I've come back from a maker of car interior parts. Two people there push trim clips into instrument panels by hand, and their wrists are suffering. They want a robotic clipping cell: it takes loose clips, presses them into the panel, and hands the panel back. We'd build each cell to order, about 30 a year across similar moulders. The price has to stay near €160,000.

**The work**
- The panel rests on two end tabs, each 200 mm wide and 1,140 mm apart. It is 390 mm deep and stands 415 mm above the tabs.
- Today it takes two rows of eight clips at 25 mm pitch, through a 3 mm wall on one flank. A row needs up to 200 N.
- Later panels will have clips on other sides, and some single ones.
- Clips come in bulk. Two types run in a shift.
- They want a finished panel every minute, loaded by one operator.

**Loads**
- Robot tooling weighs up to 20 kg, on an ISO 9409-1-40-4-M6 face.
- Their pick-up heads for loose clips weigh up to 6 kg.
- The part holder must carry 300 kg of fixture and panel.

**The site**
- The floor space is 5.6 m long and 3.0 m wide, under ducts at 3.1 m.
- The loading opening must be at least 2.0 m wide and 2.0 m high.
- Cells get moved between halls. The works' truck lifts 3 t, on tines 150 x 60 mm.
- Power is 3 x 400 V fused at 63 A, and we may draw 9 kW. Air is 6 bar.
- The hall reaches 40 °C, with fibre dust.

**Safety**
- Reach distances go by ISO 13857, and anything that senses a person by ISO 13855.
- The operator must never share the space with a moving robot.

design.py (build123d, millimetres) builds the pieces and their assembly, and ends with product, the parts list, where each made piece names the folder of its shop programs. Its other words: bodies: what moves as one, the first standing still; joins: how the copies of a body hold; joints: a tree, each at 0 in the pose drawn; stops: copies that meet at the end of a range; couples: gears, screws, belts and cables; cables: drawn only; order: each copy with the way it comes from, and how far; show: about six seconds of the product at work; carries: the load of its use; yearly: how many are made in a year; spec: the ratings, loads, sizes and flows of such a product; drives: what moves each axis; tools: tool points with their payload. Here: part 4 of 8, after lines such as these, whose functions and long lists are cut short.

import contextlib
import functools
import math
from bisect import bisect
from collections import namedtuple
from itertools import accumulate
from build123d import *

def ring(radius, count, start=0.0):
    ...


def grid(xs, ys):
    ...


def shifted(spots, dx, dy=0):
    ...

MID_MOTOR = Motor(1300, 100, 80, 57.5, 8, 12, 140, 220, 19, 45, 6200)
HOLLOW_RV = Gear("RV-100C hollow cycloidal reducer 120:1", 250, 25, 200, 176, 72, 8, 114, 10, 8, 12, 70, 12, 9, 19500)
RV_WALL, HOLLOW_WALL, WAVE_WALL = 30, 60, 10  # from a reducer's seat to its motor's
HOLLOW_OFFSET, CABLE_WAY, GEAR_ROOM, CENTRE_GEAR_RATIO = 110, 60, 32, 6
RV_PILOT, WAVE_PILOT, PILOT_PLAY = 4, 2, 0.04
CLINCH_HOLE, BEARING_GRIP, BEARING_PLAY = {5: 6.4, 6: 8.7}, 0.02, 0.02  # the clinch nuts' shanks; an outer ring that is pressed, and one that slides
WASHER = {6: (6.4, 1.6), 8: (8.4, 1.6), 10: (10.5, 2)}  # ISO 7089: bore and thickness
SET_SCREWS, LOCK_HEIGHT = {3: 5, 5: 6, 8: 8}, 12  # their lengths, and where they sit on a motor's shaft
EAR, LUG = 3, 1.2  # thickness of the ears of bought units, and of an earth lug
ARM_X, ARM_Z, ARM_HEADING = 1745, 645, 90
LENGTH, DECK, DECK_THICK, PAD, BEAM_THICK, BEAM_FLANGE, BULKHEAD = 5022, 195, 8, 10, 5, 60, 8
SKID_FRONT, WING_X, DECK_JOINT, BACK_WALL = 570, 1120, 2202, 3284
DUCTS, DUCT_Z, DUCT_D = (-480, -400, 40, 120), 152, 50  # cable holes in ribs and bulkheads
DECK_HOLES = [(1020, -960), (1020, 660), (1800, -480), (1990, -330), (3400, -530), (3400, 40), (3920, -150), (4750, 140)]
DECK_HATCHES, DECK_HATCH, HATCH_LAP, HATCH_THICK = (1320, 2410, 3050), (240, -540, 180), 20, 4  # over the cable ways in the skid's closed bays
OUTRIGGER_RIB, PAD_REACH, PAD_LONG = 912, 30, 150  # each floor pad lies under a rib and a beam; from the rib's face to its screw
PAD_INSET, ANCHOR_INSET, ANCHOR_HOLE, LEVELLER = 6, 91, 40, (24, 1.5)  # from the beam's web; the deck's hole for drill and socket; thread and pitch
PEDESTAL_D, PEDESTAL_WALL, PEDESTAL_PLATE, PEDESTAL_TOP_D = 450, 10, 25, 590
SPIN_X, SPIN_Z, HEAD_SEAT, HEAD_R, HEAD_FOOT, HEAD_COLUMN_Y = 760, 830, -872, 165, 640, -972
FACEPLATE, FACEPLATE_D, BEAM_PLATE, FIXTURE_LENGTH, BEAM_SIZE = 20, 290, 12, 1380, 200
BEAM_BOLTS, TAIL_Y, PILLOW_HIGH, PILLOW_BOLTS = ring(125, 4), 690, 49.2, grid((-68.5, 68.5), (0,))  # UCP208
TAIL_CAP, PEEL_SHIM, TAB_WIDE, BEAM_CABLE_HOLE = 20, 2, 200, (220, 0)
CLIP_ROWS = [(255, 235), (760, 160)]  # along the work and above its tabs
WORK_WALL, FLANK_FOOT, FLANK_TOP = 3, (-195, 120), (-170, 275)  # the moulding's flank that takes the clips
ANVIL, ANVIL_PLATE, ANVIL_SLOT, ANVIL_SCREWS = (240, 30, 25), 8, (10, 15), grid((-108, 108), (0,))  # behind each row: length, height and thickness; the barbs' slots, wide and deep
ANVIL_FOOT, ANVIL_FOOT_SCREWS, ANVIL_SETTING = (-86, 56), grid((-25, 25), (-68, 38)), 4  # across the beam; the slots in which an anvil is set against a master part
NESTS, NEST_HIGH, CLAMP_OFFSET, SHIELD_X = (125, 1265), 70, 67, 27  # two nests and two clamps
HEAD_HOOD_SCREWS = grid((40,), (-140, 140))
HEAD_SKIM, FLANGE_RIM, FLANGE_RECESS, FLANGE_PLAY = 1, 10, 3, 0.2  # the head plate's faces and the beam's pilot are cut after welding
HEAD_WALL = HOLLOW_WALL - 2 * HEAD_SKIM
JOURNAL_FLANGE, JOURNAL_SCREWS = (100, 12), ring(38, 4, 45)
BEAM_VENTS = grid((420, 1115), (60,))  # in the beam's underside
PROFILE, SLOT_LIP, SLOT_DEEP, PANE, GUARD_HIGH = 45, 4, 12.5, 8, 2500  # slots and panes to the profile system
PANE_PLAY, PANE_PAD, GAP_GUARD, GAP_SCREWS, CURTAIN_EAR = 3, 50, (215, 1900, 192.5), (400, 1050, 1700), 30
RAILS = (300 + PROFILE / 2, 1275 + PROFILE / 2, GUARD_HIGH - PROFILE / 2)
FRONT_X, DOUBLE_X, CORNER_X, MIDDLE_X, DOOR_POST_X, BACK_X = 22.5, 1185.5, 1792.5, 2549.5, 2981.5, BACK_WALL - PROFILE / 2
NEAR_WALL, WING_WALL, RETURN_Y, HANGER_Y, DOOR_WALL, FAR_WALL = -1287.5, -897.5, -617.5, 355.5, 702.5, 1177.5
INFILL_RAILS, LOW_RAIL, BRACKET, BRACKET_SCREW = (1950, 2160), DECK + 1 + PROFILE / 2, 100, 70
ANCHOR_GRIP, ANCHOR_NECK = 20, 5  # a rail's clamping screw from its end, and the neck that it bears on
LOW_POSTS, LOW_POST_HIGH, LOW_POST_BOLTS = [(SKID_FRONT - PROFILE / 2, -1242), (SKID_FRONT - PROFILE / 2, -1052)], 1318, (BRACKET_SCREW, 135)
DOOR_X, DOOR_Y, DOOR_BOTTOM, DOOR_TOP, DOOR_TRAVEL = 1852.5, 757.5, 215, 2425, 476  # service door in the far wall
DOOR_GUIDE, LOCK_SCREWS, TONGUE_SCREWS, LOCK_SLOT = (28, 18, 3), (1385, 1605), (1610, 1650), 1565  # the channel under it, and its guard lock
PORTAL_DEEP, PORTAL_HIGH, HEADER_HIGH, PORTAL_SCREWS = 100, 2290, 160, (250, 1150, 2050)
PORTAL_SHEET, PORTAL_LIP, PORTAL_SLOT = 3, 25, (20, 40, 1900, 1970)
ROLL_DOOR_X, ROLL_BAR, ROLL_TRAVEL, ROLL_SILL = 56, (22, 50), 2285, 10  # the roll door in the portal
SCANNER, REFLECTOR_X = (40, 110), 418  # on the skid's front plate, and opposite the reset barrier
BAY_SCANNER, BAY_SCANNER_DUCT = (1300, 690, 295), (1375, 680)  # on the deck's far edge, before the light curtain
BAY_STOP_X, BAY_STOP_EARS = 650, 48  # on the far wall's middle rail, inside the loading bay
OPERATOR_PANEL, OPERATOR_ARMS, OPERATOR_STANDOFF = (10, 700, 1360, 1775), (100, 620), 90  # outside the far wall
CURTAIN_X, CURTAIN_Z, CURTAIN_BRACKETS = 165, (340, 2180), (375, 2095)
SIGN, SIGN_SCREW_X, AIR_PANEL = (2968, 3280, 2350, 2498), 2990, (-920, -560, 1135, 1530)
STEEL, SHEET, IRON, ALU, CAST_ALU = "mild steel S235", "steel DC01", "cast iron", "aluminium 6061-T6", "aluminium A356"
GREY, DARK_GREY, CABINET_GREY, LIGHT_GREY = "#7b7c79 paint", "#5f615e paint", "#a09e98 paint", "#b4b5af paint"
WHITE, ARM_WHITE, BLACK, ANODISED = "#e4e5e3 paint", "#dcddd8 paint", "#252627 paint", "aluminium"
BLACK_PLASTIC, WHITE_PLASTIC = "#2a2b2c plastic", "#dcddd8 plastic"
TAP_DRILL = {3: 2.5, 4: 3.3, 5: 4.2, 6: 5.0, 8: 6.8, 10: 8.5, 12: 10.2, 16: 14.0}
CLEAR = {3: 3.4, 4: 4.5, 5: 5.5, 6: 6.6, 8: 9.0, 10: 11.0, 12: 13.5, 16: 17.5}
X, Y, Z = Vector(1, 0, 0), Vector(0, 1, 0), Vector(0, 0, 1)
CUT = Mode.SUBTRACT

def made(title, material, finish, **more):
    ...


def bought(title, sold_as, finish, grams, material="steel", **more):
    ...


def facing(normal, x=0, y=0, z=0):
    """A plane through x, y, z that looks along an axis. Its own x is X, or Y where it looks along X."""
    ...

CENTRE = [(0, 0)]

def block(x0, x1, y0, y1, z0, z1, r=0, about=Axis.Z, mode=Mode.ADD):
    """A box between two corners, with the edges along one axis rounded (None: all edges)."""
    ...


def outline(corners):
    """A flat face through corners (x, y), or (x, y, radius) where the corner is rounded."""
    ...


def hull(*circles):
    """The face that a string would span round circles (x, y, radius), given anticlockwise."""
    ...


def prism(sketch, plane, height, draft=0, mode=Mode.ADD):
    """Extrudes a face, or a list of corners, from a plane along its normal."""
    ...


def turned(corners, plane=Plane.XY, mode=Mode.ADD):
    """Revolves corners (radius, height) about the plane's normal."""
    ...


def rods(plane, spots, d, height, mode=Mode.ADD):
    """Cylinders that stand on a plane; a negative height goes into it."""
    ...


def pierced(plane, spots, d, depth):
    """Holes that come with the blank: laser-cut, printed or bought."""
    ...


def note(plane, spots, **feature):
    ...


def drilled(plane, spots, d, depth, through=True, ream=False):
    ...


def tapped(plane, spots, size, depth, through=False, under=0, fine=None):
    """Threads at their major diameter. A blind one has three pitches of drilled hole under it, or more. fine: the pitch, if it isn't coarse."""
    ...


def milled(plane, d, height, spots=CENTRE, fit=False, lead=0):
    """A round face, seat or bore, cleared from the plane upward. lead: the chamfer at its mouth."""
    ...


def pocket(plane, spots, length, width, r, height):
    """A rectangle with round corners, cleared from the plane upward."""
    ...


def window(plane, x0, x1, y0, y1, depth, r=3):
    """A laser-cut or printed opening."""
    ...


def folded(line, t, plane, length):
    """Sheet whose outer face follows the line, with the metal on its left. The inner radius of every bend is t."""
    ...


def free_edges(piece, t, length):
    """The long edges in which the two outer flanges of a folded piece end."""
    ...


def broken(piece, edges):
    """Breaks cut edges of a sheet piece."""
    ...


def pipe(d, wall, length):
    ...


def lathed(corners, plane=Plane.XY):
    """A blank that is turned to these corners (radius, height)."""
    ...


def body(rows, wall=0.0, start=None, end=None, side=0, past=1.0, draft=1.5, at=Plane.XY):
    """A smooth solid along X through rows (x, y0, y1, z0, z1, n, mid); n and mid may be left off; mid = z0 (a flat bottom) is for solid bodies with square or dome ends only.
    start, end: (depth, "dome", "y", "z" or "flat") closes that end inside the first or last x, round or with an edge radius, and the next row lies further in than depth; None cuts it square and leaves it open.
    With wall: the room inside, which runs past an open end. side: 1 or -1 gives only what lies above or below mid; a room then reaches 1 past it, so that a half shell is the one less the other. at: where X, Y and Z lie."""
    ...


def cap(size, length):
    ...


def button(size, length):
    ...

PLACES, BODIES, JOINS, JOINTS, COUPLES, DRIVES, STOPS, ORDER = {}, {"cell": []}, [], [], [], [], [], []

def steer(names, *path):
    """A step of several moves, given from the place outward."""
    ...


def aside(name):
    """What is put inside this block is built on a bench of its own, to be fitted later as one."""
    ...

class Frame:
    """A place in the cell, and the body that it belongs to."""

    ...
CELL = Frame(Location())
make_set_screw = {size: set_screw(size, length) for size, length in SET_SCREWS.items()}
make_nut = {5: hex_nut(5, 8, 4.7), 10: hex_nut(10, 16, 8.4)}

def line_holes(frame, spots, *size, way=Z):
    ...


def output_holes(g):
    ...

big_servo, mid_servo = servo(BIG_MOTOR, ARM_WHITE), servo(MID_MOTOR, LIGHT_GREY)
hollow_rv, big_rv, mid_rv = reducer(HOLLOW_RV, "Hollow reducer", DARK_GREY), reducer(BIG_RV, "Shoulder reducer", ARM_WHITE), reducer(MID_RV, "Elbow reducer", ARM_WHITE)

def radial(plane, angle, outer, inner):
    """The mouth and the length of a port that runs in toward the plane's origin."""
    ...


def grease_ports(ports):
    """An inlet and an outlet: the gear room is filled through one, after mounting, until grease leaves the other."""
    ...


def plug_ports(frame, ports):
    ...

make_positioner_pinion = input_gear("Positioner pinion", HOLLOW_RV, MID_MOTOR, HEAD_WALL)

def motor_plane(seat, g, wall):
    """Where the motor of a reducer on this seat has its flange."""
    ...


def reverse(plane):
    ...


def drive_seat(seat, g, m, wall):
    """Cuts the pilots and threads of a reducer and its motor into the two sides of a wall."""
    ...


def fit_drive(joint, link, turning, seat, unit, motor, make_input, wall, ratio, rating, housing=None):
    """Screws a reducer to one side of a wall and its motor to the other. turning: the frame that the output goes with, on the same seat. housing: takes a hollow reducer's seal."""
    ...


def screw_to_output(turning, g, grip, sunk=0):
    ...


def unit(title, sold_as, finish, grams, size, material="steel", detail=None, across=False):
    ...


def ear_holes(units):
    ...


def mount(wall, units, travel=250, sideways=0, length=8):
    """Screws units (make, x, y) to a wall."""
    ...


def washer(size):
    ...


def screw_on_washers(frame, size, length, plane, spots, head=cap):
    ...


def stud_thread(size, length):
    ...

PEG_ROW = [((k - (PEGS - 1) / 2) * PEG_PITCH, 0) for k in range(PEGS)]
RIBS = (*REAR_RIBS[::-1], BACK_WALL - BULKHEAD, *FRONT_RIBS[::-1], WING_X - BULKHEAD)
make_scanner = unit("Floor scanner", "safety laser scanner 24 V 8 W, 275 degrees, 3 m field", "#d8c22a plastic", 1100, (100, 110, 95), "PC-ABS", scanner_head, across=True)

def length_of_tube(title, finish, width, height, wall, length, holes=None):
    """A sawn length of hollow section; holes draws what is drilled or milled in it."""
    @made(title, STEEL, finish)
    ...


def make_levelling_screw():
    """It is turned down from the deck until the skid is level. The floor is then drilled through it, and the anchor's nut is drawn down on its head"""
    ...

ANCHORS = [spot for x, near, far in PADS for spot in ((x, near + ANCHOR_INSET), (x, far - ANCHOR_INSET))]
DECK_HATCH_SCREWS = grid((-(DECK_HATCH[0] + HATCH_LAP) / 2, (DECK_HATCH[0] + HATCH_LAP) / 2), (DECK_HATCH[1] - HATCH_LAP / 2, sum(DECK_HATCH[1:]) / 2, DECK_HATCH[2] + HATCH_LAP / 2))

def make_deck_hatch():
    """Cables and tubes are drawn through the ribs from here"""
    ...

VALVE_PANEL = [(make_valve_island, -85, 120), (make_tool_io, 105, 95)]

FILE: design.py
def fit_out_skid():
    """What goes on after welding, machining and painting."""
    for x in RIBS:
        line_holes(CELL.on(facing(X, x)), grid(DUCTS, (DUCT_Z,)), DUCT_D, BULKHEAD)
    line_holes(CELL.on(facing(X, OUTRIGGER_RIB)), [(DUCTS[2], DUCT_Z)], DUCT_D, BULKHEAD)
    line_holes(under := CELL.on(Pos(0, 0, DECK - DECK_THICK)), DECK_HOLES, 90, DECK_THICK)
    CELL.fit([CELL.lay(make_levelling_screw, Pos(*spot)) for spot in ANCHORS], Z, DECK + 5)
    line_holes(under, ANCHORS, ANCHOR_HOLE, DECK_THICK, True)
    line_holes(under, [BAY_SCANNER_DUCT], DUCT_D, DECK_THICK)
    for x in DECK_HATCHES:
        CELL.put(make_deck_hatch, Pos(x, 0, DECK), travel=30)
        CELL.screw(button(6, 12), facing(Z, x, z=DECK + HATCH_THICK), DECK_HATCH_SCREWS)
    mount(CELL.on(facing(-Y, ARM_X, -PEDESTAL_D / 2 - 5, 395)), VALVE_PANEL)
    mount(CELL.on(Plane((SKID_FRONT, 0, 0), x_dir=-Y, z_dir=-X)), [(make_scanner, -SCANNER[0], SCANNER[1])], 100, length=12)
    mount(CELL.on(Plane(BAY_SCANNER, x_dir=-Y, z_dir=-X)), [(make_scanner, 0, 0)], 100, length=12)


# ================================================================ positioner and fixture
HEAD_PLANE = Plane((SPIN_X, HEAD_SEAT, SPIN_Z), x_dir=Z, z_dir=Y)
BEAM_START = HEAD_SEAT + HOLLOW_RV.height + FACEPLATE
HEAD_BACK = -HEAD_WALL - HEAD_SKIM
HEAD_PORTS = [radial(Plane.XY.offset(-20), 0, HEAD_R + 1, 95), (facing(Y, -65, HEAD_R - 4, -20), 92)]
make_head_column = length_of_tube("Head column", GREY, 300, 200, 8, HEAD_FOOT - 12 - DECK)
make_tail_column = length_of_tube("Tail column", GREY, 150, 100, 6, SPIN_Z - PILLOW_HIGH - PEEL_SHIM - TAIL_CAP - DECK)


@made("Head cap", STEEL, GREY)
def make_head_cap():
    with BuildPart() as plate:
        block(-162, 162, -108, 112, 0, 12, 15)
        pierced(Plane.XY.offset(12), [(0, -60)], 30, 12)
    return plate.part


@made("Head plate", STEEL, GREY)
def make_head_plate():
    """X is up; z = 0 is the reducer's seat. Both seats are faced and bored after welding."""
    with BuildPart() as plate:
        prism(hull((0, 0, HEAD_R), (HEAD_FOOT - SPIN_Z + 10, 140, 10), (HEAD_FOOT - SPIN_Z + 10, -140, 10)), Plane.XY.offset(HEAD_BACK), HOLLOW_WALL)
        pierced(Plane.XY.offset(HEAD_SKIM), CENTRE, CABLE_WAY + 13, HOLLOW_WALL)
        note(Plane.XY, CENTRE, kind="blank", shape=plate.part)
        milled(Plane.XY, HOLLOW_RV.flange + 6, HEAD_SKIM)
        milled(reverse(motor_plane(Plane.XY, HOLLOW_RV, HEAD_WALL)), 136, HEAD_SKIM)
        drive_seat(Plane.XY, HOLLOW_RV, MID_MOTOR, HEAD_WALL)
        tapped(facing(-Z, z=HEAD_BACK), HEAD_HOOD_SCREWS, 6, 16)
        grease_ports(HEAD_PORTS)
    return plate.part


@made("Guard ring", STEEL, GREY)
def make_guard_ring():
    with BuildPart() as guard:
        pipe(320, 6, HOLLOW_RV.height - 2 - HEAD_SKIM)
    return guard.part


@made("Head hood", "PETG", "#7b7c79 plastic")
def make_head_hood():
    """Covers the loop in which the fixture's air and signal lines twist. X is up, Z points away from the head plate."""
    def shape(inset):
        half, end = 125 - inset, 300 - inset
        with BuildPart(mode=Mode.PRIVATE) as solid:
            prism([(inset - 52, 0), (155 - inset, 0), (155 - inset, 150, 60 - inset), (90 - inset / 2, end + 10), (inset - 52, end + 10)], Plane.XZ.offset(-half), 2 * half)
            fillet(solid.edges().filter_by(lambda e: abs(e.center().Y) > half - 1 and e.center().X > 80 and e.center().Z > 1 and e.center().Z < end), 40 - inset)
            prism([(-half, 0), (half, 0), (half, end, 70 - inset), (-half, end, 70 - inset)], Plane.YZ.offset(-60), 220, mode=Mode.INTERSECT)
        return solid.part

    with BuildPart() as hood:
        add(shape(0))
        block(-25, 105, -155, 155, 0, 10, 10)
        add(shape(4), mode=CUT)
        pierced(Plane.XY.offset(10), HEAD_HOOD_SCREWS, CLEAR[6], 10)
        pierced(facing(-X, -52, 90, 120), CENTRE, 30, 4)
    return hood.part


@made("Tail cap", STEEL, GREY)
def make_tail_cap():
    with BuildPart() as plate:
        block(-100, 100, -60, 60, 0, TAIL_CAP, 10)
        tapped(Plane.XY.offset(TAIL_CAP), PILLOW_BOLTS, 12, TAIL_CAP, through=True)
        pierced(Plane.XY.offset(TAIL_CAP), CENTRE, 30, TAIL_CAP)
    return plate.part


@bought("Peel shim", "laminated shim for UCP208, 4 mm, peeled until the tail lines up", "stainless steel", 150)
def make_peel_shim():
    with BuildPart() as shim:
        block(-92, 92, -27, 27, 0, PEEL_SHIM, 12)
        pierced(Plane.XY.offset(PEEL_SHIM), PILLOW_BOLTS, 14, PEEL_SHIM)
    return shim.part


PILLOW = "self-aligning pillow block bearing UCP208"


@bought("Pillow block", PILLOW, DARK_GREY, 1400, "cast iron")
def make_pillow_block():
    with BuildPart() as housing:
        block(-92, 92, -27, 27, -PILLOW_HIGH, 18 - PILLOW_HIGH, 12)
        rods(facing(Y, y=-17), CENTRE, 98, 34)
        turned([(0, -30), (29.03, -30), (29.03, -6), (33.03, 0), (29.03, 6), (29.03, 30), (0, 30)], facing(Y), CUT)
        pierced(Plane.XY.offset(18 - PILLOW_HIGH), PILLOW_BOLTS, 14, 18)
    return housing.part


@bought("Pillow insert", PILLOW, "steel", 500)
def make_pillow_insert():
    with BuildPart() as insert:
        turned([(20, -19), (29, -19), (29, -6), (33, 0), (29, 6), (29, 30), (20, 30)], facing(Y))
        for way in (X, Z):
            tapped(facing(way, 29 * way.X, 23, 29 * way.Z), CENTRE, 8, 9.5, through=True)
    return insert.part


@made("Faceplate", "steel C45", GREY)
def make_faceplate():
    """z = 0 lies on the reducer's output."""
    r, pilot, face = (FACEPLATE_D - FLANGE_PLAY) / 2, (HOLLOW_RV.output + PILOT_PLAY) / 2, Plane.XY.offset(FACEPLATE)
    with BuildPart() as plate:
        lathed([(33, 0), (pilot, 0), (pilot, 0.5 - RV_PILOT), (pilot + 0.5, -RV_PILOT), (r - 1, -RV_PILOT), (r, 1 - RV_PILOT), (r, FACEPLATE - 0.5), (r - 0.5, FACEPLATE), (33, FACEPLATE)])
        drilled(face, output_holes(HOLLOW_RV), CLEAR[12], FACEPLATE)
        drilled(face, output_holes(HOLLOW_RV), 20, 12.5, through=None)
        tapped(face, BEAM_BOLTS, 12, FACEPLATE + RV_PILOT, through=True)
    return plate.part


@made("Beam flange", STEEL, GREY)
def make_beam_flange():
    """Its recess takes the faceplate, and is cut square to the beam after welding."""
    with BuildPart() as plate:
        rods(Plane.XY.offset(-FLANGE_RECESS), CENTRE, FACEPLATE_D + 2 * FLANGE_RIM, BEAM_PLATE + FLANGE_RECESS)
        pierced(Plane.XY.offset(BEAM_PLATE), CENTRE, CABLE_WAY, BEAM_PLATE + FLANGE_RECESS)
        note(Plane.XY, CENTRE, kind="blank", shape=plate.part)
        milled(facing(-Z), FACEPLATE_D, FLANGE_RECESS, fit=True, lead=0.5)
        drilled(facing(-Z), BEAM_BOLTS, CLEAR[12], BEAM_PLATE)
    return plate.part


@made("Beam end", STEEL, GREY)
def make_beam_end():
    with BuildPart() as plate:
        block(-108, 108, -108, 108, 0, BEAM_PLATE, 18)
        tapped(Plane.XY.offset(BEAM_PLATE), JOURNAL_SCREWS, 10, BEAM_PLATE, through=True)
    return plate.part


@made("Tail journal", STEEL, "steel")
def make_tail_journal():
    """Shifts 1.7 each way in its holes: it is clocked true while the beam turns on the headstock, and then tightened."""
    reach, (d, thick) = TAIL_Y + 35 - BEAM_START - FIXTURE_LENGTH, JOURNAL_FLANGE
    with BuildPart() as journal:
        lathed([(0, 0), (d / 2, 0), (d / 2, thick), (25, thick), (25, 40), (19.985, 40), (19.985, reach - 1), (19, reach), (0, reach)])
        drilled(facing(-Z), JOURNAL_SCREWS, CLEAR[12], thick)
    return journal.part


SWING_CLAMP = "pneumatic swing clamp cylinder 50, double-acting, 890 N at 6 bar, with end switches and piloted check valve"


def cylinder_bore(w, h, d):
    turned([(0, 20), (25.03, 20), (25.03, 34), (10.03, 34), (10.03, d), (0, d)], mode=CUT)


make_swing_clamp = unit("Swing clamp", SWING_CLAMP, BLACK, 850, (64, 64, 62), "aluminium", cylinder_bore)


@bought("Clamp arm", SWING_CLAMP, "blackened steel", 300)
def make_clamp_arm():
    with BuildPart() as arm:
        turned([(0, 20.05), (25, 20.05), (25, 33.95), (10, 33.95), (10, NEST_HIGH + 20), (0, NEST_HIGH + 20)])
        block(-12, CLAMP_OFFSET - 8, -11, 11, NEST_HIGH + 8, NEST_HIGH + 22, 4)
    return arm.part


NEST_SCREWS, END_SCREWS = grid((0,), (-55, 55)), grid((0,), (-70, 70))
BEAM_TOP, BEAM_UNDER = (Plane((way.X * BEAM_SIZE / 2, 0, -BEAM_PLATE), x_dir=Z, z_dir=way) for way in (X, -X))


def fixture_holes():
    for x, way in zip(NESTS, (1, -1)):
        tapped(BEAM_TOP, shifted(NEST_SCREWS, x), 6, 6, through=True)
        tapped(BEAM_TOP, shifted(make_swing_clamp.ears, x - way * (CLAMP_OFFSET - 14)), 5, 6, through=True)
    for x, _ in CLIP_ROWS:
        tapped(BEAM_TOP, shifted(ANVIL_FOOT_SCREWS, NESTS[0] + x), 6, 6, through=True)
    tapped(BEAM_TOP, shifted(END_SCREWS, SHIELD_X + 25), 6, 6, through=True)
    drilled(BEAM_TOP, [BEAM_CABLE_HOLE], 32, 6)
    tapped(BEAM_UNDER, BEAM_VENTS, 10, 6, through=True)


make_fixture_beam = length_of_tube("Fixture beam", GREY, BEAM_SIZE, BEAM_SIZE, 6, FIXTURE_LENGTH - 2 * BEAM_PLATE, fixture_holes)


@made("Nest", "acetal (POM)", "white plastic")
def make_nest():
    top = Plane.XY.offset(NEST_HIGH + 7)
    with BuildPart() as nest:
        block(-20, 20, -TAB_WIDE / 2 - 20, TAB_WIDE / 2 + 20, 0, NEST_HIGH + 7)
        pocket(Plane.XY.offset(NEST_HIGH), CENTRE, 70, TAB_WIDE + 0.6, 8, 7)
        drilled(top, NEST_SCREWS, CLEAR[6], NEST_HIGH + 7)
        drilled(top, NEST_SCREWS, 14, 30, through=None)
    return nest.part


@made("Fixture end", STEEL, "#cfd0ca paint")
def make_fixture_end():
    """Shields the moulding's end from the headstock."""
    with BuildPart() as plate:
        folded([(0, 385), (0, 0), (45, 0)], 4, Plane.XZ.offset(-170), 340)
        pierced(Plane.XY.offset(4), shifted(END_SCREWS, 25), CLEAR[6], 4)
        block(12, 46, -54, 54, 0, 4, mode=CUT)
    return plate.part


PANEL = "instrument panel moulding of a car"
PANEL_SPAN = NESTS[1] - NESTS[0]
FLANK_RUN, FLANK_RISE = (top - foot for top, foot in zip(FLANK_TOP, FLANK_FOOT))


def flank_y(z, inset=0):
    """Across the work: the flank that faces the arm, or a face so far inside it."""
    return FLANK_FOOT[0] + ((z - FLANK_FOOT[1]) * FLANK_RUN + inset * math.hypot(FLANK_RUN, FLANK_RISE)) / FLANK_RISE


CLIP_SEATS = [Plane((x, flank_y(z), z), x_dir=X, z_dir=(0, -FLANK_RISE, FLANK_RUN)) for x, z in CLIP_ROWS]


@bought("Panel carrier", PANEL, "#b9babd plastic", 5200, "PP-GF30", prop=True)
def make_panel_carrier():
    """The work. X runs along it from the first nest."""
    with BuildPart() as carrier:
        for inset, mode in ((0, Mode.ADD), (WORK_WALL, CUT)):
            foot, top = FLANK_FOOT[1], FLANK_TOP[1] - inset
            near = [(flank_y(top, inset), top), (flank_y(foot, inset), foot, 60 - inset), (inset - 150, 0)]
            prism([(-y, *rest) for y, *rest in near[::-1]] + near, Plane.YZ.offset(20.5 + inset), PANEL_SPAN - 41 - 2 * inset, mode=mode)
        for x0, x1, z0, z1 in ((110, 400, 60, 200), (450, 560, 50, 210), (640, 830, 30, 95), (700, 900, 190, 245), (970, 1090, 70, 230)):
            block(x0, x1, -220, 220, z0, z1, 18, Axis.Y, CUT)
        for x, way in ((0, 1), (PANEL_SPAN, -1)):
            block(x - way * 16, x + way * 26, -TAB_WIDE / 2, TAB_WIDE / 2, 0, 8)
        for seat in CLIP_SEATS:
            pierced(seat, PEG_ROW, 6.8, 5)
    return carrier.part


@bought("Panel skin", PANEL, "#3c3d3f plastic", 3800, "TPE", prop=True)
def make_panel_skin():
    with BuildPart() as skin:
        prism([(-178, 275), (178, 275), (182, 305, 18), (60, 332, 200), (-182, 312, 18)], Plane.YZ.offset(10), PANEL_SPAN - 20)
        add(body([(40, -20, 176, 290, 335, 2.6, 300), (120, -50, 182, 290, 400, 2.6, 300), (230, -60, 184, 290, 415, 2.6, 300), (340, -50, 182, 290, 400, 2.6, 300), (430, -20, 176, 290, 335, 2.6, 300)], side=1))
        block(40, PANEL_SPAN - 40, -160, 160, 275, 296, mode=CUT)
    return skin.part


@made("Anvil", "acetal (POM)", "white plastic")
def make_anvil():
    """Backs the moulding's wall round each hole while the clips are pressed in. Their barbs open in its slots, and lift out of them with the work"""
    (long, high, thick), (wide, deep) = ANVIL, ANVIL_SLOT
    face = Plane.XY.offset(thick)
    with BuildPart() as anvil:
        block(-long / 2, long / 2, -high / 2, high / 2, 0, thick)
        pocket(face.offset(-deep), shifted(PEG_ROW, 0, (high - wide) / 2), wide, high, 4, deep)
        drilled(face, ANVIL_SCREWS, CLEAR[6], thick)
        drilled(face, ANVIL_SCREWS, 14, 9, through=None)
    return anvil.part


@made("Anvil plate", STEEL, GREY)
def make_anvil_plate():
    long, high, _ = ANVIL
    with BuildPart() as plate:
        block(-long / 2, long / 2, -high / 2, high / 2, 0, ANVIL_PLATE, 4)
        tapped(Plane.XY.offset(ANVIL_PLATE), ANVIL_SCREWS, 6, ANVIL_PLATE, through=True)
    return plate.part


@made("Anvil foot", STEEL, GREY)
def make_anvil_foot():
    with BuildPart() as foot:
        block(-40, 40, *ANVIL_FOOT, 0, ANVIL_PLATE, 8)
        with BuildSketch():
            with Locations(*ANVIL_FOOT_SCREWS):
                SlotCenterToCenter(ANVIL_SETTING, CLEAR[6], rotation=90)
        extrude(amount=ANVIL_PLATE, mode=CUT)
    return foot.part


def anvil_back(seat):
    """The back of an anvil's plate."""
    return seat.offset(-WORK_WALL - ANVIL[2] - ANVIL_PLATE)


def anvil_post(title, seat):
    @made(title, STEEL, GREY)
    def make_post():
        """Reaches up into the moulding, clear of its lower flank. Drawn across the work."""
        low, high = (tuple(anvil_back(seat).from_local_coords((0, way * ANVIL[1] / 2)))[1:] for way in (-1, 1))
        with BuildPart() as post:
            foot = ANVIL_PLATE - NEST_HIGH
            prism([(ANVIL_FOOT[0] + 8, foot), (ANVIL_FOOT[1] - 8, foot), (high[0] + 45, high[1], 20), high, low], Plane.XY.offset(-ANVIL_PLATE / 2), ANVIL_PLATE)
        return post.part
    return make_post


make_high_anvil_post, make_low_anvil_post = anvil_post("High anvil post", CLIP_SEATS[0]), anvil_post("Low anvil post", CLIP_SEATS[1])


def build_columns(deck_plate):
    column = CELL.put(make_head_column, Pos(SPIN_X, HEAD_COLUMN_Y, DECK), weld=[deck_plate])
    top = CELL.put(make_head_cap, Pos(SPIN_X, HEAD_COLUMN_Y, HEAD_FOOT - 12), weld=[column])
    plate = CELL.put(make_head_plate, HEAD_PLANE, weld=[top])
    CELL.put(make_guard_ring, HEAD_PLANE.offset(HEAD_SKIM), Y, weld=[plate])
    column = CELL.put(make_tail_column, Pos(SPIN_X, TAIL_Y, DECK), weld=[deck_plate])
    CELL.put(make_tail_cap, Pos(SPIN_X, TAIL_Y, SPIN_Z - PILLOW_HIGH - PEEL_SHIM - TAIL_CAP), weld=[column])
    return plate

def build_positioner(head_plate):
    turning = CELL.hinge("positioner", HEAD_PLANE.offset(40), 0, (-180, 180))
    spindle = Frame(HEAD_PLANE.location, turning.body)
    fit_drive("positioner", CELL, spindle, HEAD_PLANE, hollow_rv, mid_servo, make_positioner_pinion, HEAD_WALL, -120, (350, 1000, 180), head_plate)
    plug_ports(CELL.on(HEAD_PLANE), HEAD_PORTS)
    rear = CELL.on(reverse(HEAD_PLANE.offset(HEAD_BACK)))
    rear.put(make_head_hood, way=X, travel=250)
    screw_on_washers(rear, 6, 25, Plane.XY.offset(10), HEAD_HOOD_SCREWS)
    spindle.put(make_faceplate, Pos(0, 0, HOLLOW_RV.height), travel=100)
    screw_to_output(spindle, HOLLOW_RV, FACEPLATE - 12.5, 12.5)
    beam, tail = spindle.on(Pos(0, 0, HOLLOW_RV.height + FACEPLATE)), CELL.on(Pos(SPIN_X, TAIL_Y, SPIN_Z))
    with aside("fixture beam"):
        flange = beam.put(make_beam_flange)
        section_ = beam.put(make_fixture_beam, Pos(0, 0, BEAM_PLATE), weld=[flange])
        beam.put(make_beam_end, Pos(0, 0, FIXTURE_LENGTH - BEAM_PLATE), weld=[section_])
        beam.on(Pos(0, 0, BEAM_PLATE)).screw(cap(10, 30), BEAM_UNDER, BEAM_VENTS)
        beam.put(make_tail_journal, Pos(0, 0, FIXTURE_LENGTH))
        collar = beam.on(Pos(0, 0, FIXTURE_LENGTH + JOURNAL_FLANGE[1]))
        collar.fit([collar.lay(washer(10), Pos(*spot)) for spot in JOURNAL_SCREWS], Z, 40)
        collar.screw(cap(10, 30), Plane.XY.offset(WASHER[10][1]), JOURNAL_SCREWS)
        insert = tail.on(body=beam.body)
        tail.fit([tail.lay(make_pillow_block), insert.lay(make_pillow_insert)], Y, 100)
        for way in (X, Z):
            insert.on(facing(way, *(way * (19.985 + SET_SCREWS[8]) + 23 * Y))).put(make_set_screw[8], travel=12)
    tail.put(make_peel_shim, Pos(0, 0, -PILLOW_HIGH - PEEL_SHIM))
    steer("@fixture beam", (FLANGE_RECESS + 2) * Y, 500 * Z)
    beam.screw(cap(12, 40), Plane.XY.offset(BEAM_PLATE), BEAM_BOLTS, sideways=200)
    tail.screw(cap(12, 40), Plane.XY.offset(18 - PILLOW_HIGH), PILLOW_BOLTS)
    top = beam.on(Pos(0, 0, BEAM_PLATE) * BEAM_TOP.location)
    top.put(make_fixture_end, Pos(SHIELD_X, 0))
    top.screw(button(6, 12), Plane.XY.offset(4), shifted(END_SCREWS, SHIELD_X + 25))
    for x in NESTS:
        top.put(make_nest, Pos(x, 0))
        screw_on_washers(top, 6, 55, Plane.XY.offset(NEST_HIGH - 23), shifted(NEST_SCREWS, x))
    line_holes(top.on(Pos(0, 0, -6)), [BEAM_CABLE_HOLE], 32, 6)
    work = top.on(Pos(NESTS[0], 0, NEST_HIGH))
    for (x, _), seat, make_post in zip(CLIP_ROWS, CLIP_SEATS, (make_high_anvil_post, make_low_anvil_post)):
        stand, back = work.on(Pos(x, 0, -NEST_HIGH)), work.on(anvil_back(seat))
        with aside(name := f"anvil {x}"):
            foot = stand.put(make_anvil_foot)
            post = work.put(make_post, facing(X, x), Y, weld=[foot])
            back.put(make_anvil_plate, weld=[post])
            back.put(make_anvil, Pos(0, 0, ANVIL_PLATE), travel=40)
            screw_on_washers(back, 6, 25, Plane.XY.offset(ANVIL_PLATE + ANVIL[2] - 9), ANVIL_SCREWS)
        stand.fit(name)
        screw_on_washers(stand, 6, 16, Plane.XY.offset(ANVIL_PLATE), ANVIL_FOOT_SCREWS)
    steer([work.lay(make_panel_carrier), work.lay(make_panel_skin)], *(work.way(move) for move in (10 * Z, -50 * Y, 400 * Z)))  # it is lowered beside the anvils, and drawn back on them
    for k, (x, way) in enumerate(zip(NESTS, (1, -1))):
        seat = top.on(Pos(x - way * (CLAMP_OFFSET - 14), 0) * Rot(0, 0, 90 - 90 * way))
        arm = seat.on(body=seat.hinge(f"clamp {k + 1}", Plane.XY.offset(45), 0, (0, 90)).body)  # it lifts 10 before it swings
        seat.fit(pair := [seat.lay(make_swing_clamp), arm.lay(make_clamp_arm)], Z, 450)
        seat.screw(cap(5, 8), Plane.XY.offset(EAR), make_swing_clamp.ears)
        DRIVES.append(dict(joint=arm.body, by=pair, rated=1, peak=1, speed=300))
    return top, work


# ================================================================ guard
HALF = PROFILE / 2
DECK_BRACKETS = [(CORNER_X, WING_WALL, -X), (CORNER_X + PROFILE, WING_WALL, X), (MIDDLE_X, WING_WALL, -X), (MIDDLE_X, WING_WALL, X), (BACK_X, WING_WALL, -X), (CORNER_X, DOOR_WALL, -X), (DOOR_POST_X, DOOR_WALL, X), (BACK_X, DOOR_WALL, -X)]
FLOOR_BRACKETS = [(x, y, way) for y in (NEAR_WALL, FAR_WALL) for x, way in ((FRONT_X, X), (DOUBLE_X, -X), (DOUBLE_X, X), (CORNER_X, -X))]  # each is anchored to the floor on site, as the skid is
BRACKET_BOLTS = [(x + way.X * (HALF + BRACKET_SCREW), y) for x, y, way in DECK_BRACKETS]


def profile_section(cells):
    """Slotted profile 45 x 45 or 45 x 90 for M8 nuts: its outline and its hollows."""
    flank = [(4.2, 0), (4.2, SLOT_LIP), (10.5, SLOT_LIP), (10.5, 9.5), (7.5, SLOT_DEEP)]
    slot, rim, hollows, long = [(-u, v) for u, v in flank] + flank[::-1], [], [], (cells - 1) * PROFILE
    for k, (x, y, count) in enumerate(((0, 0, cells), (long, 0, 1), (long, 0, cells), (0, 0, 1))):
        c, s = round(math.cos(k * math.pi / 2)), round(math.sin(k * math.pi / 2))
        place = lambda u, v: (x + c * u - s * (v - HALF), y + s * u + c * (v - HALF))
        rim += [place(2 - HALF, 0), *(place(u + n * PROFILE, v) for n in range(count) for u, v in slot), place(HALF - 2 + (count - 1) * PROFILE, 0)]
        hollows.append([place(u - HALF, v) for u, v in ((3, 2.2), (9.6, 2.2), (9.6, 9.6), (2.2, 9.6), (2.2, 3))])
    if cells == 2:
        hollows.append([(10, -9), (13, -13), (13, -20), (32, -20), (32, -13), (35, -9), (35, 9), (32, 13), (32, 20), (13, 20), (13, 13), (10, 9)])
    return rim, hollows


def profile(title, length, cells=1, key_holes=(), ends=(), bolts=(), anchored=False):
    """A sawn length of profile along Z. The key reaches the rails' central screws through its key holes. anchored: its first end is clamped from the side."""
    @made(title, "aluminium 6063-T6", ANODISED)
    def make_profile():
        (rim, hollows), cores = profile_section(cells), [(n * PROFILE, 0) for n in range(cells)]
        with BuildPart() as bar:
            with BuildSketch():
                add(outline(rim))
                add([outline(h) for h in hollows], mode=CUT)
                with Locations(*cores):
                    Circle(TAP_DRILL[8] / 2, mode=CUT)
            extrude(amount=length)
            note(Plane.XY, CENTRE, kind="stock", length=length, section=dict(type="polygon", outline=rim, holes=hollows + [shifted(ring(TAP_DRILL[8] / 2, 24), *c) for c in cores]))
            if key_holes:
                drilled(facing(-Y, y=SLOT_DEEP - HALF), grid([c[0] for c in cores], key_holes), 7, PROFILE - 2 * SLOT_DEEP)
                drilled(facing(X, cores[-1][0] + HALF - SLOT_DEEP), grid((0,), key_holes), 7, cells * PROFILE - 2 * SLOT_DEEP)
            if bolts:
                drilled(facing(X, HALF), grid((0,), bolts), CLEAR[8], PROFILE)
            if anchored:
                tapped(facing(Y, y=HALF - SLOT_DEEP, z=ANCHOR_GRIP), CENTRE, 8, PROFILE - 2 * SLOT_DEEP, through=True)
            for z in ends:
                tapped(facing(Z if z else -Z, z=z), CENTRE, 8, 20 if cells == 1 else 16)
        return bar.part
    make_profile.length = length
    return make_profile


def gap(a, b):
    return round(abs(b - a) - PROFILE)


make_floor_post = profile("Floor post", GUARD_HIGH, key_holes=RAILS)
make_double_floor_post = profile("Double floor post", GUARD_HIGH, 2, RAILS)
make_deck_post = profile("Deck post", GUARD_HIGH - DECK, key_holes=[z - DECK for z in (LOW_RAIL, *RAILS)])
make_double_deck_post = profile("Double deck post", GUARD_HIGH - DECK, 2, [z - DECK for z in RAILS], [GUARD_HIGH - DECK])
make_low_post = profile("Low post", LOW_POST_HIGH, key_holes=(165, RAILS[1]), bolts=LOW_POST_BOLTS)
make_door_stile = profile("Door stile", DOOR_TOP - DOOR_BOTTOM, key_holes=[z - DOOR_BOTTOM for z in (*RAILS[:2], DOOR_TOP - HALF)], ends=[0])
make_hanger = profile("Hanger", RAILS[2] - INFILL_RAILS[0], key_holes=[z - INFILL_RAILS[0] + HALF for z in INFILL_RAILS], ends=[RAILS[2] - INFILL_RAILS[0]])
BAYS = dict(front=gap(FRONT_X, DOUBLE_X), corner=gap(DOUBLE_X, CORNER_X), near=gap(NEAR_WALL, WING_WALL), wing=gap(MIDDLE_X, BACK_X), narrow=gap(WING_WALL, RETURN_Y), far=gap(DOOR_WALL, FAR_WALL))
BACK_RAIL = gap(RETURN_Y, DOOR_WALL)
ANCHORED = (BAYS["corner"], BAYS["wing"], gap(CORNER_X, DOOR_POST_X), BACK_RAIL, gap(RETURN_Y, HANGER_Y))  # rails that start where the bay before them covers the post's key hole
make_rail = {n: profile(f"Rail {n}", n, key_holes=[HANGER_Y - RETURN_Y - HALF] * (n == BACK_RAIL), ends=(n,) if n in ANCHORED else (0, n), anchored=n in ANCHORED)
             for n in {*BAYS.values(), *ANCHORED, gap(LOW_POSTS[0][1], LOW_POSTS[1][1])}}
make_pane = {}


def pane(width, height, finish="clear"):
    """Fills an opening of this size and stands on the floor of the lower slot, with room to grow in width and height when it warms."""
    title = f"{'Pane' if finish == 'clear' else 'Infill'} {width}x{height}"
    if title not in make_pane:
        @made(title, "PC", finish)
        def make_sheet():
            with BuildPart() as sheet:
                block(PANE_PLAY - SLOT_DEEP, width + SLOT_DEEP - PANE_PLAY, -SLOT_DEEP, height + SLOT_DEEP - PANE_PLAY, -PANE / 2, PANE / 2, 5)
            return sheet.part
        make_pane[title] = make_sheet
    return make_pane[title]


@made("Gap guard", "PC", "clear")
def make_gap_guard():
    """Closes the way between the back wall and the feeder. X is up."""
    low, high, wide = GAP_GUARD
    with BuildPart() as sheet:
        block(low, high, -HALF, wide, 0, PANE, 10)
        drilled(Plane.XY.offset(PANE), grid(GAP_SCREWS, (0,)), 10, PANE)
    return sheet.part


@bought("Pane pad", f"self-adhesive closed-cell glazing pad {PANE_PAD} x {PANE} x {PANE_PLAY}", "black rubber", 0.2, "EPDM foam")
def make_pane_pad():
    """Keeps a pane from shifting in its slots, and gives as it grows"""
    with BuildPart() as pad:
        block(-PANE / 2, PANE / 2, -PANE_PAD / 2, PANE_PAD / 2, 0, PANE_PLAY)
    return pad.part


@bought("Slot nut", "T-slot nut M8 for slot 8", "zinc steel", 10)
def make_slot_nut():
    """z = 0 is the profile's face; it slides along Y."""
    with BuildPart() as nut:
        prism([(-9.5, -SLOT_LIP), (-9.5, -9), (-7, -11.5), (7, -11.5), (9.5, -9), (9.5, -SLOT_LIP)], Plane.XZ.offset(-10), 20)
        tapped(Plane.XY.offset(-SLOT_LIP), CENTRE, 8, 7.5, through=True)
    return nut.part


@bought("Rail anchor", "anchor pin of a profile connector for slot 8", "zinc steel", 14)
def make_rail_anchor():
    """Its head lies in the post's slot. A set screw in the rail's flank runs down the cone of its neck, and draws the rail against the post"""
    r, neck, cone = TAP_DRILL[8] / 2 - 0.05, ANCHOR_NECK / 2, ANCHOR_GRIP + 3.5
    with BuildPart() as pin:
        turned([(0, -SLOT_LIP - 4), (7, -SLOT_LIP - 4), (7, -SLOT_LIP), (r, -SLOT_LIP), (r, cone - 8), (neck, cone - 8), (neck, cone), (r, cone + r - neck), (r, cone + 6), (r - 0.5, cone + 6.5), (0, cone + 6.5)])
    return pin.part


@bought("Foot bracket", "cast foot bracket 45 x 100 x 100", ANODISED, 190, "aluminium")
def make_foot_bracket():
    """Z points away from the post, Y is up."""
    with BuildPart() as bracket:
        prism([(0, 0), (BRACKET, 0), (BRACKET, 12), (12, BRACKET), (0, BRACKET)], Plane((21, 0, 0), x_dir=Z, z_dir=-X), 42)
        block(-17, 17, 9, BRACKET, 9, BRACKET, mode=CUT)
        pierced(Plane.XY.offset(9), [(0, BRACKET_SCREW)], CLEAR[8], 9)
        pierced(facing(Y, y=9, z=BRACKET_SCREW), CENTRE, CLEAR[8], 9)
    return bracket.part


@bought("Post cap", "end cap 45 x 45 with a ribbed peg", "#b9bab8 plastic", 7, "PA6")
def make_post_cap():
    with BuildPart() as lid:
        block(-HALF, HALF, -HALF, HALF, 0, 3, 2.5)
        rods(Plane.XY, CENTRE, TAP_DRILL[8] + 0.03, -10)
    return lid.part


@bought("Beacon", "red LED beacon 24 V 2 W on a stem with M8 stud", "#c8202a plastic", 60, "PC", threads=[{"male": True, "d": 8, "pitch": 1.25, "from": [0, 0, 0], "to": [0, 0, -14]}])
def make_beacon():
    with BuildPart() as beacon:
        turned([(0, -14), (4, -14), (4, 0), (14, 0), (14, 3), (6, 3), (6, 18), (22, 18), (22, 46, 8), (5, 48), (4, 68), (0, 68)])
    return beacon.part


def portal_column():
    with BuildPart() as column:
        folded([(0, 0), (PORTAL_DEEP, 0), (PORTAL_DEEP, 60), (PORTAL_DEEP - PORTAL_LIP, 60)], PORTAL_SHEET, Plane.XY, PORTAL_HIGH)
        pierced(facing(-Y), grid((FRONT_X,), PORTAL_SCREWS), CLEAR[8], PORTAL_SHEET)
        window(facing(X, PORTAL_DEEP), *PORTAL_SLOT, PORTAL_SHEET)
        broken(column, free_edges(column, PORTAL_SHEET, PORTAL_HIGH))
    return column.part


@made("Portal column near", SHEET, "#9a9ba0 paint")
def make_portal_column_near():
    return portal_column()


@made("Portal column far", SHEET, "#9a9ba0 paint")
def make_portal_column_far():
    return mirror(portal_column(), Plane.XZ)


@bought("Slot grommet", "rubber cable entry for a 20 x 70 opening in 3 mm sheet", "black rubber", 8, "rubber EPDM")
def make_slot_grommet():
    u, v = (PORTAL_SLOT[1] - PORTAL_SLOT[0]) / 2, (PORTAL_SLOT[3] - PORTAL_SLOT[2]) / 2
    with BuildPart() as entry:
        block(-u, u, -v, v, 0, PORTAL_SHEET, 3)
        for z in (-2, PORTAL_SHEET):
            block(-u - 1.5, u + 1.5, -v - 1.5, v + 1.5, z, z + 2, 4)
        pierced(Plane.XY.offset(PORTAL_SHEET + 2), grid((0,), (-20, 0, 20)), 11, PORTAL_SHEET + 4)
    return entry.part


ROLL_DOOR = "machine protection roll door 2300 x 2290 with tube motor 230 V 400 W, brake, safety edge and two-channel interlock"
JAMBS = (NEAR_WALL + HALF + PORTAL_SHEET, FAR_WALL - HALF - PORTAL_SHEET)


@bought("Roll door", ROLL_DOOR, "#9a9ba0 paint", 36000, "aluminium")
def make_roll_door():
    """Guides, end plates and roll, inside the portal's columns and header."""
    (wide, high), low, top = ROLL_BAR, PORTAL_HIGH + PORTAL_SHEET + 0.5, PORTAL_HIGH + HEADER_HIGH - 7
    with BuildPart() as door:
        for y, way in zip(JAMBS, (1, -1)):
            block(5, ROLL_DOOR_X, y, y + way * 3, 0, low)
            block(ROLL_DOOR_X - 16, ROLL_DOOR_X + 16, y, y + way * 42, 0, ROLL_SILL + ROLL_TRAVEL + high + 5)
            block(2, PORTAL_DEEP - 8, y, y + way * 6, low, top)
            block(ROLL_DOOR_X - wide / 2, ROLL_DOOR_X + wide / 2, y + way * 12, y + way * 42, ROLL_SILL, ROLL_SILL + ROLL_TRAVEL + high, mode=CUT)
            pierced(facing(-Y, y=min(y, y + way * 3)), grid((FRONT_X,), PORTAL_SCREWS), CLEAR[8], 3)
        rods(facing(Y, 47, JAMBS[0], top - 45), CENTRE, 80, JAMBS[1] - JAMBS[0])
        block(2, 4, *JAMBS, low, top)
    return door.part


@bought("Roll door bar", ROLL_DOOR, "#9a9ba0 paint", 4000, "aluminium")
def make_roll_door_bar():
    wide, high = ROLL_BAR
    with BuildPart() as bar:
        block(ROLL_DOOR_X - wide / 2 + 0.2, ROLL_DOOR_X + wide / 2 - 0.2, JAMBS[0] + 12.2, JAMBS[1] - 12.2, ROLL_SILL + ROLL_TRAVEL, ROLL_SILL + ROLL_TRAVEL + high, 4, Axis.Y)
    return bar.part


def diffuser(w, h, d):
    block(10 - w, w - 10, 8 - h, h - 8, d, d + 6, 5)


make_bay_lamp = unit("Bay lamp", "LED machine lamp 24 V 40 W, 1600 long", "#dfe1e4 plastic", 3200, (1600, 56, 80), "aluminium", diffuser)
make_warning_lamp = unit("Warning lamp", "red LED signal bar 24 V 6 W", "#d8323c plastic", 600, (370, 70, 35), "PC", diffuser)
HEADER_UNITS = [(make_bay_lamp, 1220, 102), (make_warning_lamp, 2215, 70)]


@made("Portal header", SHEET, "#b7b9be paint")
def make_portal_header():
    with BuildPart() as header:
        folded([(PORTAL_DEEP - PORTAL_LIP, 0), (PORTAL_DEEP, 0), (PORTAL_DEEP, HEADER_HIGH), (0, HEADER_HIGH)], PORTAL_SHEET, Plane.XZ.offset(-gap(NEAR_WALL, FAR_WALL)), gap(NEAR_WALL, FAR_WALL))
        pierced(facing(X, PORTAL_DEEP), ear_holes(HEADER_UNITS), CLINCH_HOLE[5], PORTAL_SHEET)
        broken(header, free_edges(header, PORTAL_SHEET, gap(NEAR_WALL, FAR_WALL)))
    return header.part


@made("Curtain bracket", STEEL, BLACK)
def make_curtain_bracket():
    """Z points away from the post."""
    with BuildPart() as bracket:
        folded([(-20, 0), (HALF, 0), (HALF, CURTAIN_X + 20)], 3, Plane.XZ.offset(-25), 50)
        pierced(Plane.XY.offset(3), CENTRE, CLEAR[8], 3)
        pierced(facing(X, HALF, z=CURTAIN_X - CURTAIN_EAR), CENTRE, 5, 3)
    return bracket.part


def light_curtain(title, finish, side):
    @bought(title, f"safety {title.lower()}, type 4, 24 V, 1800 field", finish, 2100, "aluminium")
    def make_curtain():
        with BuildPart() as curtain:
            block(-16, 16, -34, 0, *CURTAIN_Z, 5)
            for z in CURTAIN_BRACKETS:
                block(-22, 22, -38, 0, z - 30, z + 30, 4)
                block(0, side * (CURTAIN_EAR + 8), -4, 0, z - 10, z + 10)
                pierced(facing(Y, side * CURTAIN_EAR, z=z), CENTRE, CLEAR[6], 4)
        return curtain.part
    return make_curtain


make_curtain_sender, make_curtain_receiver = light_curtain("Light curtain sender", BLACK, 1), light_curtain("Light curtain receiver", "#a88a2c paint", -1)


def hang_curtain(x, y, make):
    """On two studs in a 3 mm sheet whose back lies at y, flush with the guard's posts."""
    inward = Y if y < 0 else -Y
    CELL.put(make, Pos(x, y + 3 * inward.Y) * Rot(0, 0, 180 * (y < 0)), inward, 100)
    for z in CURTAIN_BRACKETS:
        CELL.on(facing(inward, x - CURTAIN_EAR, y + 7 * inward.Y, z)).put(make_nut[5], travel=10)


SIGN_SCREWS = [(0, SIGN[2] + 25), (0, SIGN[3] - 60), (SIGN_SCREW_X - BACK_X, RAILS[2])]


@made("Sign plate", "aluminium 5052-H32", WHITE)
def make_sign_plate():
    with BuildPart() as sign:
        block(SIGN[0] - BACK_X, SIGN[1] - BACK_X, SIGN[2], SIGN[3], 0, 2, 4)
        pierced(Plane.XY.offset(2), SIGN_SCREWS, CLEAR[8], 2)
    return sign.part


def bowls(w, h, d):
    for x in (-w / 2, w / 2):
        rods(facing(-Y, x, -h, d / 2 + 4), CENTRE, 40, 95)
        rods(Plane.XY.offset(d), [(x, 0)], 36, 12)


def knob(w, h, d):
    rods(Plane.XY.offset(d), CENTRE, 1.4 * min(w, h), 22)


make_air_filter = unit("Filter regulator", "air filter and regulator G1/2 with gauges", "#a9bcc6 plastic", 900, (130, 60, 62), "aluminium", bowls)
make_lockout = unit("Lockout valve", "hand shut-off valve G1/2", "#c8202a plastic", 300, (85, 44, 50), "aluminium", knob)
make_dump_valve = unit("Dump valve", "two-channel safety dump valve G1/2, 24 V", "#b01c26 plastic", 800, (110, 95, 65), "aluminium", knob)
make_pressure_switch = unit("Pressure switch", "pressure switch 24 V, 0 to 10 bar", BLACK_PLASTIC, 200, (90, 48, 55), "PBT-GF30", knob)
AIR_UNITS = [(make_air_filter, -825, 1350), (make_lockout, -840, 1445), (make_dump_valve, -690, 1325), (make_pressure_switch, -675, 1455)]
AIR_SCREWS = grid((WING_WALL, RETURN_Y), (1165, 1505))


@made("Air panel", STEEL, "#9fa3a5 paint")
def make_air_panel():
    with BuildPart() as panel:
        block(*AIR_PANEL, 0, 6, 10)
        pierced(Plane.XY.offset(6), AIR_SCREWS, CLEAR[8], 6)
        tapped(Plane.XY.offset(6), ear_holes(AIR_UNITS), 5, 6, through=True)
    return panel.part


OPERATOR_SCREWS = grid([-x for x in OPERATOR_ARMS], (RAILS[1],))


@bought("Operator panel", "operator panel 24 V 30 W with touch screen, start, reset and emergency stop buttons", "#c6c7c2 paint", 9000)
def make_operator_panel():
    """It faces away from the guard, so the cell is started from outside. Its own X runs against the cell's."""
    (x0, x1, z0, z1), face = OPERATOR_PANEL, OPERATOR_STANDOFF + 60
    with BuildPart() as panel:
        block(-x1, -x0, z0, z1, OPERATOR_STANDOFF, face, 10)
        block(40 - x1, 440 - x1, z0 + 80, z1 - 45, face - 3, face, mode=CUT)
        rods(Plane.XY.offset(face), grid((-x0 - 70, -x0 - 160), (z0 + 120, z0 + 240)), 40, 18)
        for x, z in OPERATOR_SCREWS:
            block(x - 20, x + 20, z - 20, z0 + 50, 0, 4, 5)
            block(x - 20, x + 20, z0 + 10, z0 + 50, 0, OPERATOR_STANDOFF, 5)
        pierced(Plane.XY.offset(4), OPERATOR_SCREWS, CLEAR[8], 4)
    return panel.part


@bought("Reset barrier", "retro-reflective safety light barrier 24 V on its arm, 400 field", "#3a3b3a paint", 900, "aluminium")
def make_reset_barrier():
    with BuildPart() as barrier:
        block(-20, 20, 640, 695, 0, 4)
        block(14, 20, 650, 695, 0, 125)
        block(-15, 20, 310, 695, 85, 130, 5, Axis.Y)
        pierced(Plane.XY.offset(4), [(0, 660)], CLEAR[8], 4)
    return barrier.part


@bought("Reflector", "reflector strip 40 x 400 for a light barrier", "#c9cac6 plastic", 150, "PC")
def make_reflector():
    """Returns the reset barrier's beams from the far wall"""
    with BuildPart() as strip:
        block(-20, 20, -20, 385, 0, 4, 5)
        block(-18, 18, 20, 380, 4, 9, 3)
        pierced(Plane.XY.offset(4), CENTRE, CLEAR[8], 4)
    return strip.part


BAY_STOP_SCREWS = grid((BAY_STOP_X - BAY_STOP_EARS, BAY_STOP_X + BAY_STOP_EARS), (RAILS[1],))


@bought("Bay stop", "latching emergency stop button with two channels, in its box", "#d8c22a plastic", 220, "PC-ABS")
def make_bay_stop():
    with BuildPart() as box:
        block(-BAY_STOP_EARS - 12, BAY_STOP_EARS + 12, -15, 15, 0, 4, 6)
        block(-34, 34, -34, 34, 0, 53, 6)
        turned([(0, 53), (14, 53), (14, 68), (20, 68), (20, 78, 4), (0, 82)])
        pierced(Plane.XY.offset(4), grid((-BAY_STOP_EARS, BAY_STOP_EARS), (0,)), CLEAR[8], 4)
    return box.part


TRACK, DOOR_SPAN = "sliding door track with trolley and end stops", BAYS["front"] + PROFILE
TRACK_SCREWS, STRAP_Z = grid((1920, 2500, BACK_X), (RAILS[2],)), DOOR_TOP - 90
TRACK_END = facing(X, DOOR_X + DOOR_SPAN + DOOR_TRAVEL + 28, DOOR_WALL + HALF + 36, GUARD_HIGH - 20)


@bought("Door track", TRACK, "#c9cac6 paint", 7000, "aluminium")
def make_door_track():
    y0, start = DOOR_WALL + HALF, DOOR_X - 18
    with BuildPart() as track:
        block(start - 10, start + DOOR_SPAN + 36 + DOOR_TRAVEL + 10, y0, y0 + 72, DOOR_TOP + 7, GUARD_HIGH, 4, Axis.X)
        block(start, start + DOOR_SPAN + 36 + DOOR_TRAVEL, y0 + 20, y0 + 66, DOOR_TOP + 13, DOOR_TOP + 37, mode=CUT)
        block(start, start + DOOR_SPAN + 36 + DOOR_TRAVEL, DOOR_Y + HALF - 1, DOOR_Y + HALF + 5, DOOR_TOP, DOOR_TOP + 14, mode=CUT)
        pierced(facing(-Y, y=y0), TRACK_SCREWS, CLEAR[8], 72)
        rods(facing(-Y, y=y0 + 9), TRACK_SCREWS, 16, -63, CUT)
        tapped(TRACK_END, CENTRE, 6, 12)
    return track.part


@bought("Track cap", "end cap for a sliding door track", BLACK_PLASTIC, 20, "PA6-GF30")
def make_track_cap():
    with BuildPart() as lid:
        block(-30, 30, -42, 14, 0, 3, 10)
        pierced(Plane.XY.offset(3), CENTRE, CLEAR[6], 3)
    return lid.part


@bought("Door trolley", TRACK, "zinc steel", 2500, "aluminium")
def make_door_trolley():
    y0, face = DOOR_WALL + HALF, DOOR_Y + HALF
    with BuildPart() as trolley:
        block(DOOR_X - 18, DOOR_X + DOOR_SPAN + 18, y0 + 20.1, y0 + 65.9, DOOR_TOP + 13.05, DOOR_TOP + 36.8)
        for x in (DOOR_X, DOOR_X + DOOR_SPAN):
            block(x - 16, x + 16, face, face + 4, STRAP_Z - 20, DOOR_TOP + 14)
        pierced(facing(-Y, y=face), grid((DOOR_X, DOOR_X + DOOR_SPAN), (STRAP_Z,)), CLEAR[8], 4)
    return trolley.part


@bought("Door peg", "guide roller 21 x 15 with M8 stud", BLACK_PLASTIC, 25, threads=stud_thread(8, 16))
def make_door_peg():
    """Runs in the channel on the deck, and keeps the leaf's foot from swinging out"""
    r = DOOR_GUIDE[0] / 2 - DOOR_GUIDE[2] - 0.5
    with BuildPart() as peg:
        turned([(0, -16), (4, -16), (4, 0), (r, 0), (r, 15, 2), (0, 15)])
    return peg.part


@bought("Guard lock", "two-channel safety switch with guard locking 24 V 6 W, 2500 N, with escape release", "#b01c26 plastic", 550, "PA6-GF30")
def make_guard_lock():
    """Senses the leaf itself, and holds it shut until the drives stand"""
    low, high = LOCK_SCREWS
    with BuildPart() as switch:
        block(-12, 12, low - 12, high + 12, 0, 4, 5)
        block(-20, 20, low + 15, high - 15, 0, 40, 4)
        block(-8, 8, LOCK_SLOT - 2.5, LOCK_SLOT + 2.5, 12, 40, mode=CUT)
        pierced(Plane.XY.offset(4), grid((0,), LOCK_SCREWS), CLEAR[8], 4)
    return switch.part


@bought("Lock tongue", "coded actuator on its bracket, for a sliding guard", "zinc steel", 220)
def make_lock_tongue():
    with BuildPart() as tongue:
        block(-12, 22, LOCK_SLOT - 13, TONGUE_SCREWS[1] + 12, 0, 4, 4)
        block(6, 22, LOCK_SLOT - 13, LOCK_SLOT + 13, 0, 40, 4)
        block(-22, 8, LOCK_SLOT - 2, LOCK_SLOT + 2, 25, 40)
        pierced(Plane.XY.offset(4), grid((0,), TONGUE_SCREWS), CLEAR[8], 4)
    return tongue.part


DOOR_GRIP_Z = (1000, 1160)


@bought("Door grip", "bow handle 160 for M8", BLACK_PLASTIC, 90, "PA6-GF30")
def make_door_grip():
    low, high = DOOR_GRIP_Z
    with BuildPart() as bow:
        block(-12, 12, low - 12, high + 12, 0, 4, 6)
        block(-10, 10, low + 12, high - 12, 0, 48, 10, Axis.X)
        block(-13, 13, low + 28, high - 28, 4, 34, 8, Axis.X, CUT)
        pierced(Plane.XY.offset(4), grid((0,), DOOR_GRIP_Z), CLEAR[8], 4)
    return bow.part


def upright(x, y, way):
    """The face of the post at x, y that looks along way. Its Y is up, from the floor."""
    return Plane(Vector(x, y, 0) + way * HALF, x_dir=Z.cross(way), z_dir=way)


def slot_nuts(frame, face, heights):
    for z in heights:
        frame.on(face).put(make_slot_nut, Pos(0, z), Y, GUARD_HIGH + 30 - z)


def slot_screws(frame, face, spots, grip, sunk=0):
    frame.screw(button(8, {2: 14, 3: 14, 4: 16, 6: 18, 9: 20}[grip]), face.offset(grip), spots, sunk=sunk)


def rail_ends(bar, length):
    """Central screws and anchors are started on the bench, and tightened once their heads have slid down the posts' slots."""
    if length in ANCHORED:
        bar.put(make_rail_anchor, way=-Z, travel=40)
        bar.on(facing(Y, y=ANCHOR_NECK / 2 + SET_SCREWS[8], z=ANCHOR_GRIP)).put(make_set_screw[8], travel=25)
    else:
        bar.screw(button(8, 20), facing(-Z, z=-SLOT_LIP), CENTRE)
    bar.screw(button(8, 20), facing(Z, z=length + SLOT_LIP), CENTRE)


def rail(frame, a, b, z, way=Z, nuts=()):
    """A rail between the posts at a and b, with the nuts (face, spot) that lie in its slots."""
    along = (Vector(*b) - Vector(*a)).normalized()
    make = make_rail[gap(0, math.dist(a, b))]
    bar, name = frame.on(Plane(Vector(*a, z) + along * HALF, x_dir=Z, z_dir=along)), f"rail {len(ORDER)}"
    with aside(name):
        bar.put(make)
        for face, spot in nuts:
            frame.on(face).put(make_slot_nut, Pos(*spot) * Rot(0, 0, 90), X, make.length + 30)
        rail_ends(bar, make.length)
    frame.fit(name, way, GUARD_HIGH + 60 - z if way == Z else 300)

def glaze(frame, a, b, low, high, way=Z, finish="clear"):
    """A pane slides in with a pad on the middle of each side and of its top."""
    along, width, height, lap = (Vector(*b) - Vector(*a)).normalized(), gap(0, math.dist(a, b)), gap(low, high), SLOT_DEEP - PANE_PLAY
    opening = frame.on(Plane(Vector(*a, low + HALF) + along * HALF, x_dir=along, z_dir=along.cross(Z)))
    with aside(name := f"pane {len(ORDER)}"):
        sheet = opening.put(pane(width, height, finish))
        for spot, out in (((-lap, height / 2), -X), ((width + lap, height / 2), X), ((width / 2, height + lap), Y)):
            opening.put(make_pane_pad, Plane(spot, x_dir=Z, z_dir=out), out, 20, glue=[sheet])
    frame.fit(name, way, GUARD_HIGH + 60 - low if way == Z else 300)


def bay(frame, a, b, heights=RAILS, nuts=()):
    for k, z in enumerate(heights):
        if k:
            glaze(frame, a, b, heights[k - 1], z)
        rail(frame, a, b, z, nuts=[(face, spot) for face, spot in nuts if spot[1] == z])
